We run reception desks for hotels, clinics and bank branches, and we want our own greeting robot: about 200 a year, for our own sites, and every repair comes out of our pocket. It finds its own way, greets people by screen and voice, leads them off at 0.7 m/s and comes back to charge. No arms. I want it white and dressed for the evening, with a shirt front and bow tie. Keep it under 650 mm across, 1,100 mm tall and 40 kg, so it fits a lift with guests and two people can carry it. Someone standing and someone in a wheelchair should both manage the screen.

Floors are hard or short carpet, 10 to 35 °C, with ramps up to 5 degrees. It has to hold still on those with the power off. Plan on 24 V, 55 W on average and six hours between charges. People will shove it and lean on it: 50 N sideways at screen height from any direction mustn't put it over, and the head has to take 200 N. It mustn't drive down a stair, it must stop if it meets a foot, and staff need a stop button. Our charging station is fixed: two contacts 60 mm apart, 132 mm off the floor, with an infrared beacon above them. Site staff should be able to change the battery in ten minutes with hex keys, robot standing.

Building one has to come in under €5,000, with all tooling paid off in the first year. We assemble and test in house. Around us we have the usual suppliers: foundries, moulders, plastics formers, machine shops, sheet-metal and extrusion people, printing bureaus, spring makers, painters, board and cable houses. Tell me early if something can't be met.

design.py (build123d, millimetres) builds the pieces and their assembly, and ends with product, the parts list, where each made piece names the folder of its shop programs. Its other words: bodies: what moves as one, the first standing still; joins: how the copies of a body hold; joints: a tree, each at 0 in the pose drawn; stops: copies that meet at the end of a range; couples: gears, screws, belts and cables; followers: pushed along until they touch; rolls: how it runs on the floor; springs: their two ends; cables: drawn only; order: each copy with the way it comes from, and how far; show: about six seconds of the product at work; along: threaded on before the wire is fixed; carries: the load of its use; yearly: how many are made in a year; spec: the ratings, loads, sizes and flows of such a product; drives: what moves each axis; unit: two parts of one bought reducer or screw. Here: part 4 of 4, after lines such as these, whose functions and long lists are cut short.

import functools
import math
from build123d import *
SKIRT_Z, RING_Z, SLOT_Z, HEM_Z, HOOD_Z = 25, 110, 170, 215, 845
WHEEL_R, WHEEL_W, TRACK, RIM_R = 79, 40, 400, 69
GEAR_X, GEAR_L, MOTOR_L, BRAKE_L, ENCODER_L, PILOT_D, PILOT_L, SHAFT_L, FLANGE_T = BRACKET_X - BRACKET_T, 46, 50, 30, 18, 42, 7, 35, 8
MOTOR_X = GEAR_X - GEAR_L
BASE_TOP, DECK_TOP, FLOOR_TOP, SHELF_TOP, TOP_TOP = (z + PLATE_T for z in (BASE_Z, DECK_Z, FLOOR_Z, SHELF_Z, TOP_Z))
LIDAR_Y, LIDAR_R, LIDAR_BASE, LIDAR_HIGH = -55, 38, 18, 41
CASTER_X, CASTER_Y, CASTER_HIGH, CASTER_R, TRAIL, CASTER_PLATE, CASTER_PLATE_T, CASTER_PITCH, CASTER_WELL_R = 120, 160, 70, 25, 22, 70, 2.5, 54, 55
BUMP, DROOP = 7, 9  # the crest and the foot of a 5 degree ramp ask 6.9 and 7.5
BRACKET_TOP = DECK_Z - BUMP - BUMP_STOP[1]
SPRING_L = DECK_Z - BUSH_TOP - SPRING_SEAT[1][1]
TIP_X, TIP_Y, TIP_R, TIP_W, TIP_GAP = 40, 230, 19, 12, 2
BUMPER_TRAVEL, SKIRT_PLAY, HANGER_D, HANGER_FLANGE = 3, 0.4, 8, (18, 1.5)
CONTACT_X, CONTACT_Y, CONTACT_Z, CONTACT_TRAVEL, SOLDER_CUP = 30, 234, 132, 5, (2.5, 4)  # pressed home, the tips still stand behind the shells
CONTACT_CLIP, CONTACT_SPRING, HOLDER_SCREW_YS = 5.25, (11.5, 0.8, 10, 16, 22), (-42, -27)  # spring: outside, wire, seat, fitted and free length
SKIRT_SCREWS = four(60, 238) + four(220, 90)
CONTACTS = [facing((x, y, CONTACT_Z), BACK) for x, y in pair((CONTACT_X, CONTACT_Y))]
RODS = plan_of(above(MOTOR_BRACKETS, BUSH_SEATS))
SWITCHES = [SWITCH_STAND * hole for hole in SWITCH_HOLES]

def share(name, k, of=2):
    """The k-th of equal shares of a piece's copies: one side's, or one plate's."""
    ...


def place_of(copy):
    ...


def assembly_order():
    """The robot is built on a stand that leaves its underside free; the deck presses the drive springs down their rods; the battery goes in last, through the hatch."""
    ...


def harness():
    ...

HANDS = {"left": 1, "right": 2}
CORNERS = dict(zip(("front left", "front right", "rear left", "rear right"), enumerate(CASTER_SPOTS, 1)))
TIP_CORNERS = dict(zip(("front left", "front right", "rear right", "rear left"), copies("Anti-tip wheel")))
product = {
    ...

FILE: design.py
    "joints": [
        *({"name": f"{hand} suspension", "type": "slide", "on": "frame", "moves": f"{hand} carrier", "at": [*RODS[2 * k - 1], BRACKET_TOP], "axis": [0, 0, 1], "range": [-DROOP, BUMP]}
          for hand, k in HANDS.items()),
        *({"name": f"{hand} {part}", "type": "hinge", "on": f"{hand} carrier", "moves": f"{hand} {part}", "at": [(3 - 2 * k) * x, 0, WHEEL_R], "axis": [1, 0, 0]}
          for part, x in (("wheel", TRACK / 2), ("rotor", MOTOR_X - MOTOR_L / 2)) for hand, k in HANDS.items()),
        *({"name": f"{corner} swivel", "type": "hinge", "on": "frame", "moves": f"{corner} fork", "at": [x, y, CASTER_HIGH - 10], "axis": [0, 0, 1]} for corner, (_, (x, y)) in CORNERS.items()),
        *({"name": f"{corner} caster wheel", "type": "hinge", "on": f"{corner} fork", "moves": f"{corner} roller", "at": [x, y + TRAIL, CASTER_R], "axis": [1, 0, 0]}
          for corner, (_, (x, y)) in CORNERS.items()),
        *({"name": f"{corner} anti-tip wheel", "type": "hinge", "on": "frame", "moves": f"{corner} anti-tip wheel", "at": (place_of(copy) * Pos(0, 0, TIP_GAP + TIP_W / 2)).position, "axis": [1, 0, 0]}
          for corner, copy in TIP_CORNERS.items()),
        {"name": "bumper", "type": "slide", "on": "frame", "moves": "skirt", "at": [*SKIRT_SCREWS[0], SKIRT_Z], "axis": [0, 1, 0], "range": [0, BUMPER_TRAVEL]},
        *({"name": f"{hand} plunger", "type": "slide", "on": "frame", "moves": f"{hand} plunger", "at": SWITCHES[k - 1].position, "axis": [0, 1, 0], "range": [-0.5, 5]} for hand, k in HANDS.items()),
        {"name": "lidar", "type": "hinge", "on": "frame", "moves": "lidar head", "at": [0, LIDAR_Y, DECK_TOP + LIDAR_BASE], "axis": [0, 0, 1]},
        *({"name": f"{hand} contact", "type": "slide", "on": "frame", "moves": f"{hand} contact", "at": CONTACTS[k - 1].position, "axis": [0, -1, 0], "range": [0, CONTACT_TRAVEL]} for hand, k in HANDS.items()),
    ],
    "followers": [{"joint": f"{hand} plunger", "between": [f"Bumper plunger-{k}", "Skirt-1"], "toward": -1} for hand, k in HANDS.items()],
    "stops": [*({"joint": f"{hand} suspension", "at": BUMP, "between": [f"Bump stop-{k}", "Deck-1"]} for hand, k in HANDS.items()),
              *({"joint": f"{hand} suspension", "at": -DROOP, "between": [f"Guide bush-{2 * k}", f"Droop stop-{2 * k}"]} for hand, k in HANDS.items()),
              *({"joint": "bumper", "at": at, "between": ["Skirt-1", "Skirt sleeve-1"]} for at in (0, BUMPER_TRAVEL)),
              *({"joint": f"{hand} contact", "at": at, "between": [f"{piece}-{k}", f"Contact holder-{k}"]} for hand, k in HANDS.items() for at, piece in ((0, "Contact clip"), (CONTACT_TRAVEL, "Contact")))],
    "couples": [{"follows": f"{hand} rotor", "drive": f"{hand} wheel", "ratio": 25, "between": [f"Gearhead pinion-{k}", f"Gearhead shaft-{k}"], "unit": True} for hand, k in HANDS.items()],
    # 0.191 N m x 25 x 0.85 gives 4 N m; 120 rpm on a 158 mm wheel is 0.99 m/s.
    # On a touch or a missing floor the controller brakes at the tyres' grip, and it slows to 0.2 m/s for anything within 0.6 m ahead.
    # The controller cruises at 0.7 m/s, backs at 0.3 at most, and speeds up at 0.8 m/s2 at most; a push from ahead or behind rocks it onto its anti-tip wheels.
    "drives": [*({"joint": f"{hand} wheel", "by": [f"Motor-{k}", f"Motor rotor-{k}"], "rated": 4, "peak": 8, "speed": 720, "brake": True} for hand, k in HANDS.items()),
               {"joint": "lidar", "by": ["Lidar-1", "Lidar head-1"], "rated": 0.005, "peak": 0.01, "speed": 3600, "brake": False}],
    "springs": [*({"copy": copy, "from": [f"{hand} carrier", place_of(copy).position], "to": ["frame", (place_of(copy) * Pos(0, 0, SPRING_L)).position]}
                  for hand, k in HANDS.items() for copy in share("Drive spring", k)),
                *({"copy": f"Contact spring-{k}", "from": ["frame", place_of(f"Contact spring-{k}").position],
                   "to": [f"{hand} contact", (place_of(f"Contact spring-{k}") * Pos(0, 0, CONTACT_SPRING[3])).position]} for hand, k in HANDS.items())],
    "rolls": {"along": [0, -1, 0], "wheels": [["left wheel", "Tyre-1"], ["right wheel", "Tyre-2"], *([f"{corner} caster wheel", f"Caster wheel-{k}"] for corner, (k, _) in CORNERS.items())]},
    # Rails
    #   24 V, 20 A    battery > 30 A fuse behind the hatch > power plug > 20 A fuse > main switch > power plug > power board
    #   29.4 V, 5 A   dock contacts or charge socket > cooled diodes and an 8 A fuse on the power board > 30 A fuse > battery: it charges with the main switch on or off
    #   24 V, 15 A    30 A relay on the power board > motor driver; precharged through a resistor, and read back so that the controller finds a welded contact
    #   24 V, 0.5 A   stop loop: through the stop button to the relay's coil, the precharge, the driver's torque-off input and both brakes
    #   12 V, 8 A     power board > converter > power board > navigation computer, and up the trunk to the chest board; every branch has a self-resetting fuse
    #   5 V, 1 A      regulator on the power board > controller board, which makes its own 3.3 V
    # Loads and inputs
    #   motors (3.8 A, 7.6 A peak), Hall sensors, encoders    motor driver, a 7 mm and a 4 mm lead a side; it makes the usual stops electrically and takes its orders by CAN
    #   brakes (0.13 A each)                                  power board, 3 mm leads; the controller lifts them by a transistor, and they fall in whenever the loop or the supply opens
    #   four ultrasonic and five floor sensors, dock receiver controller board, 3 and 4 mm leads of three or four cores
    #   lidar, controller board                               navigation computer: a supply and a data lead to the lidar, a serial lead to the board
    #   stop button                                           power board, yellow four-core lead: one contact opens the stop loop, the other tells the controller
    #   release button                                        power board, 3 mm lead: while held it lifts the brakes alone, so that the robot can be pushed
    #   display, camera, microphones, amplifier input         interaction computer, which reaches the navigation computer through the router
    #   fan, router, amplifier, light rings, status lamp      chest board outputs; the speakers hang on the amplifier
    #   presence sensor                                       chest board, passed on to the interaction computer
    #   range sensor                                          navigation computer: it sees table tops and other things above the lidar's plane
    #   bumper switches                                       controller board, normally closed, so that a bump or a broken lead stops the drives
    #   rear edge                                             controller board, which watches its end resistor, so that a broken lead stops the drives too
    #   charge socket's third pole                            power board: the charger's plug grounds it, which holds the motor relay open and the brakes on while the cord is in
    "cables": harness(),
    "order": assembly_order(),
    "show": [{"light": True, "move": {"lidar": 720}, "seconds": 0.8},
             {"move": {"roll": 600, "lidar": 2880}, "seconds": 2.2},
             {"move": {**{f"{corner} swivel": 180 for corner in CORNERS}, "roll": 540, "lidar": 3600}, "seconds": 0.8},
             {"move": {"roll": 5, "lidar": 5760}, "seconds": 2.7},
             {"move": {"roll": 0, "left contact": CONTACT_TRAVEL, "right contact": CONTACT_TRAVEL, "lidar": 6120}, "seconds": 0.5}],
    "carries": [{"on": ["Hood-1"], "newtons": 200}],  # a visitor leans on it
    "spec": {"grams": 38000, "size": [560, 560, 950], "volts": 24, "watts": 55, "run_hours": 6},
}
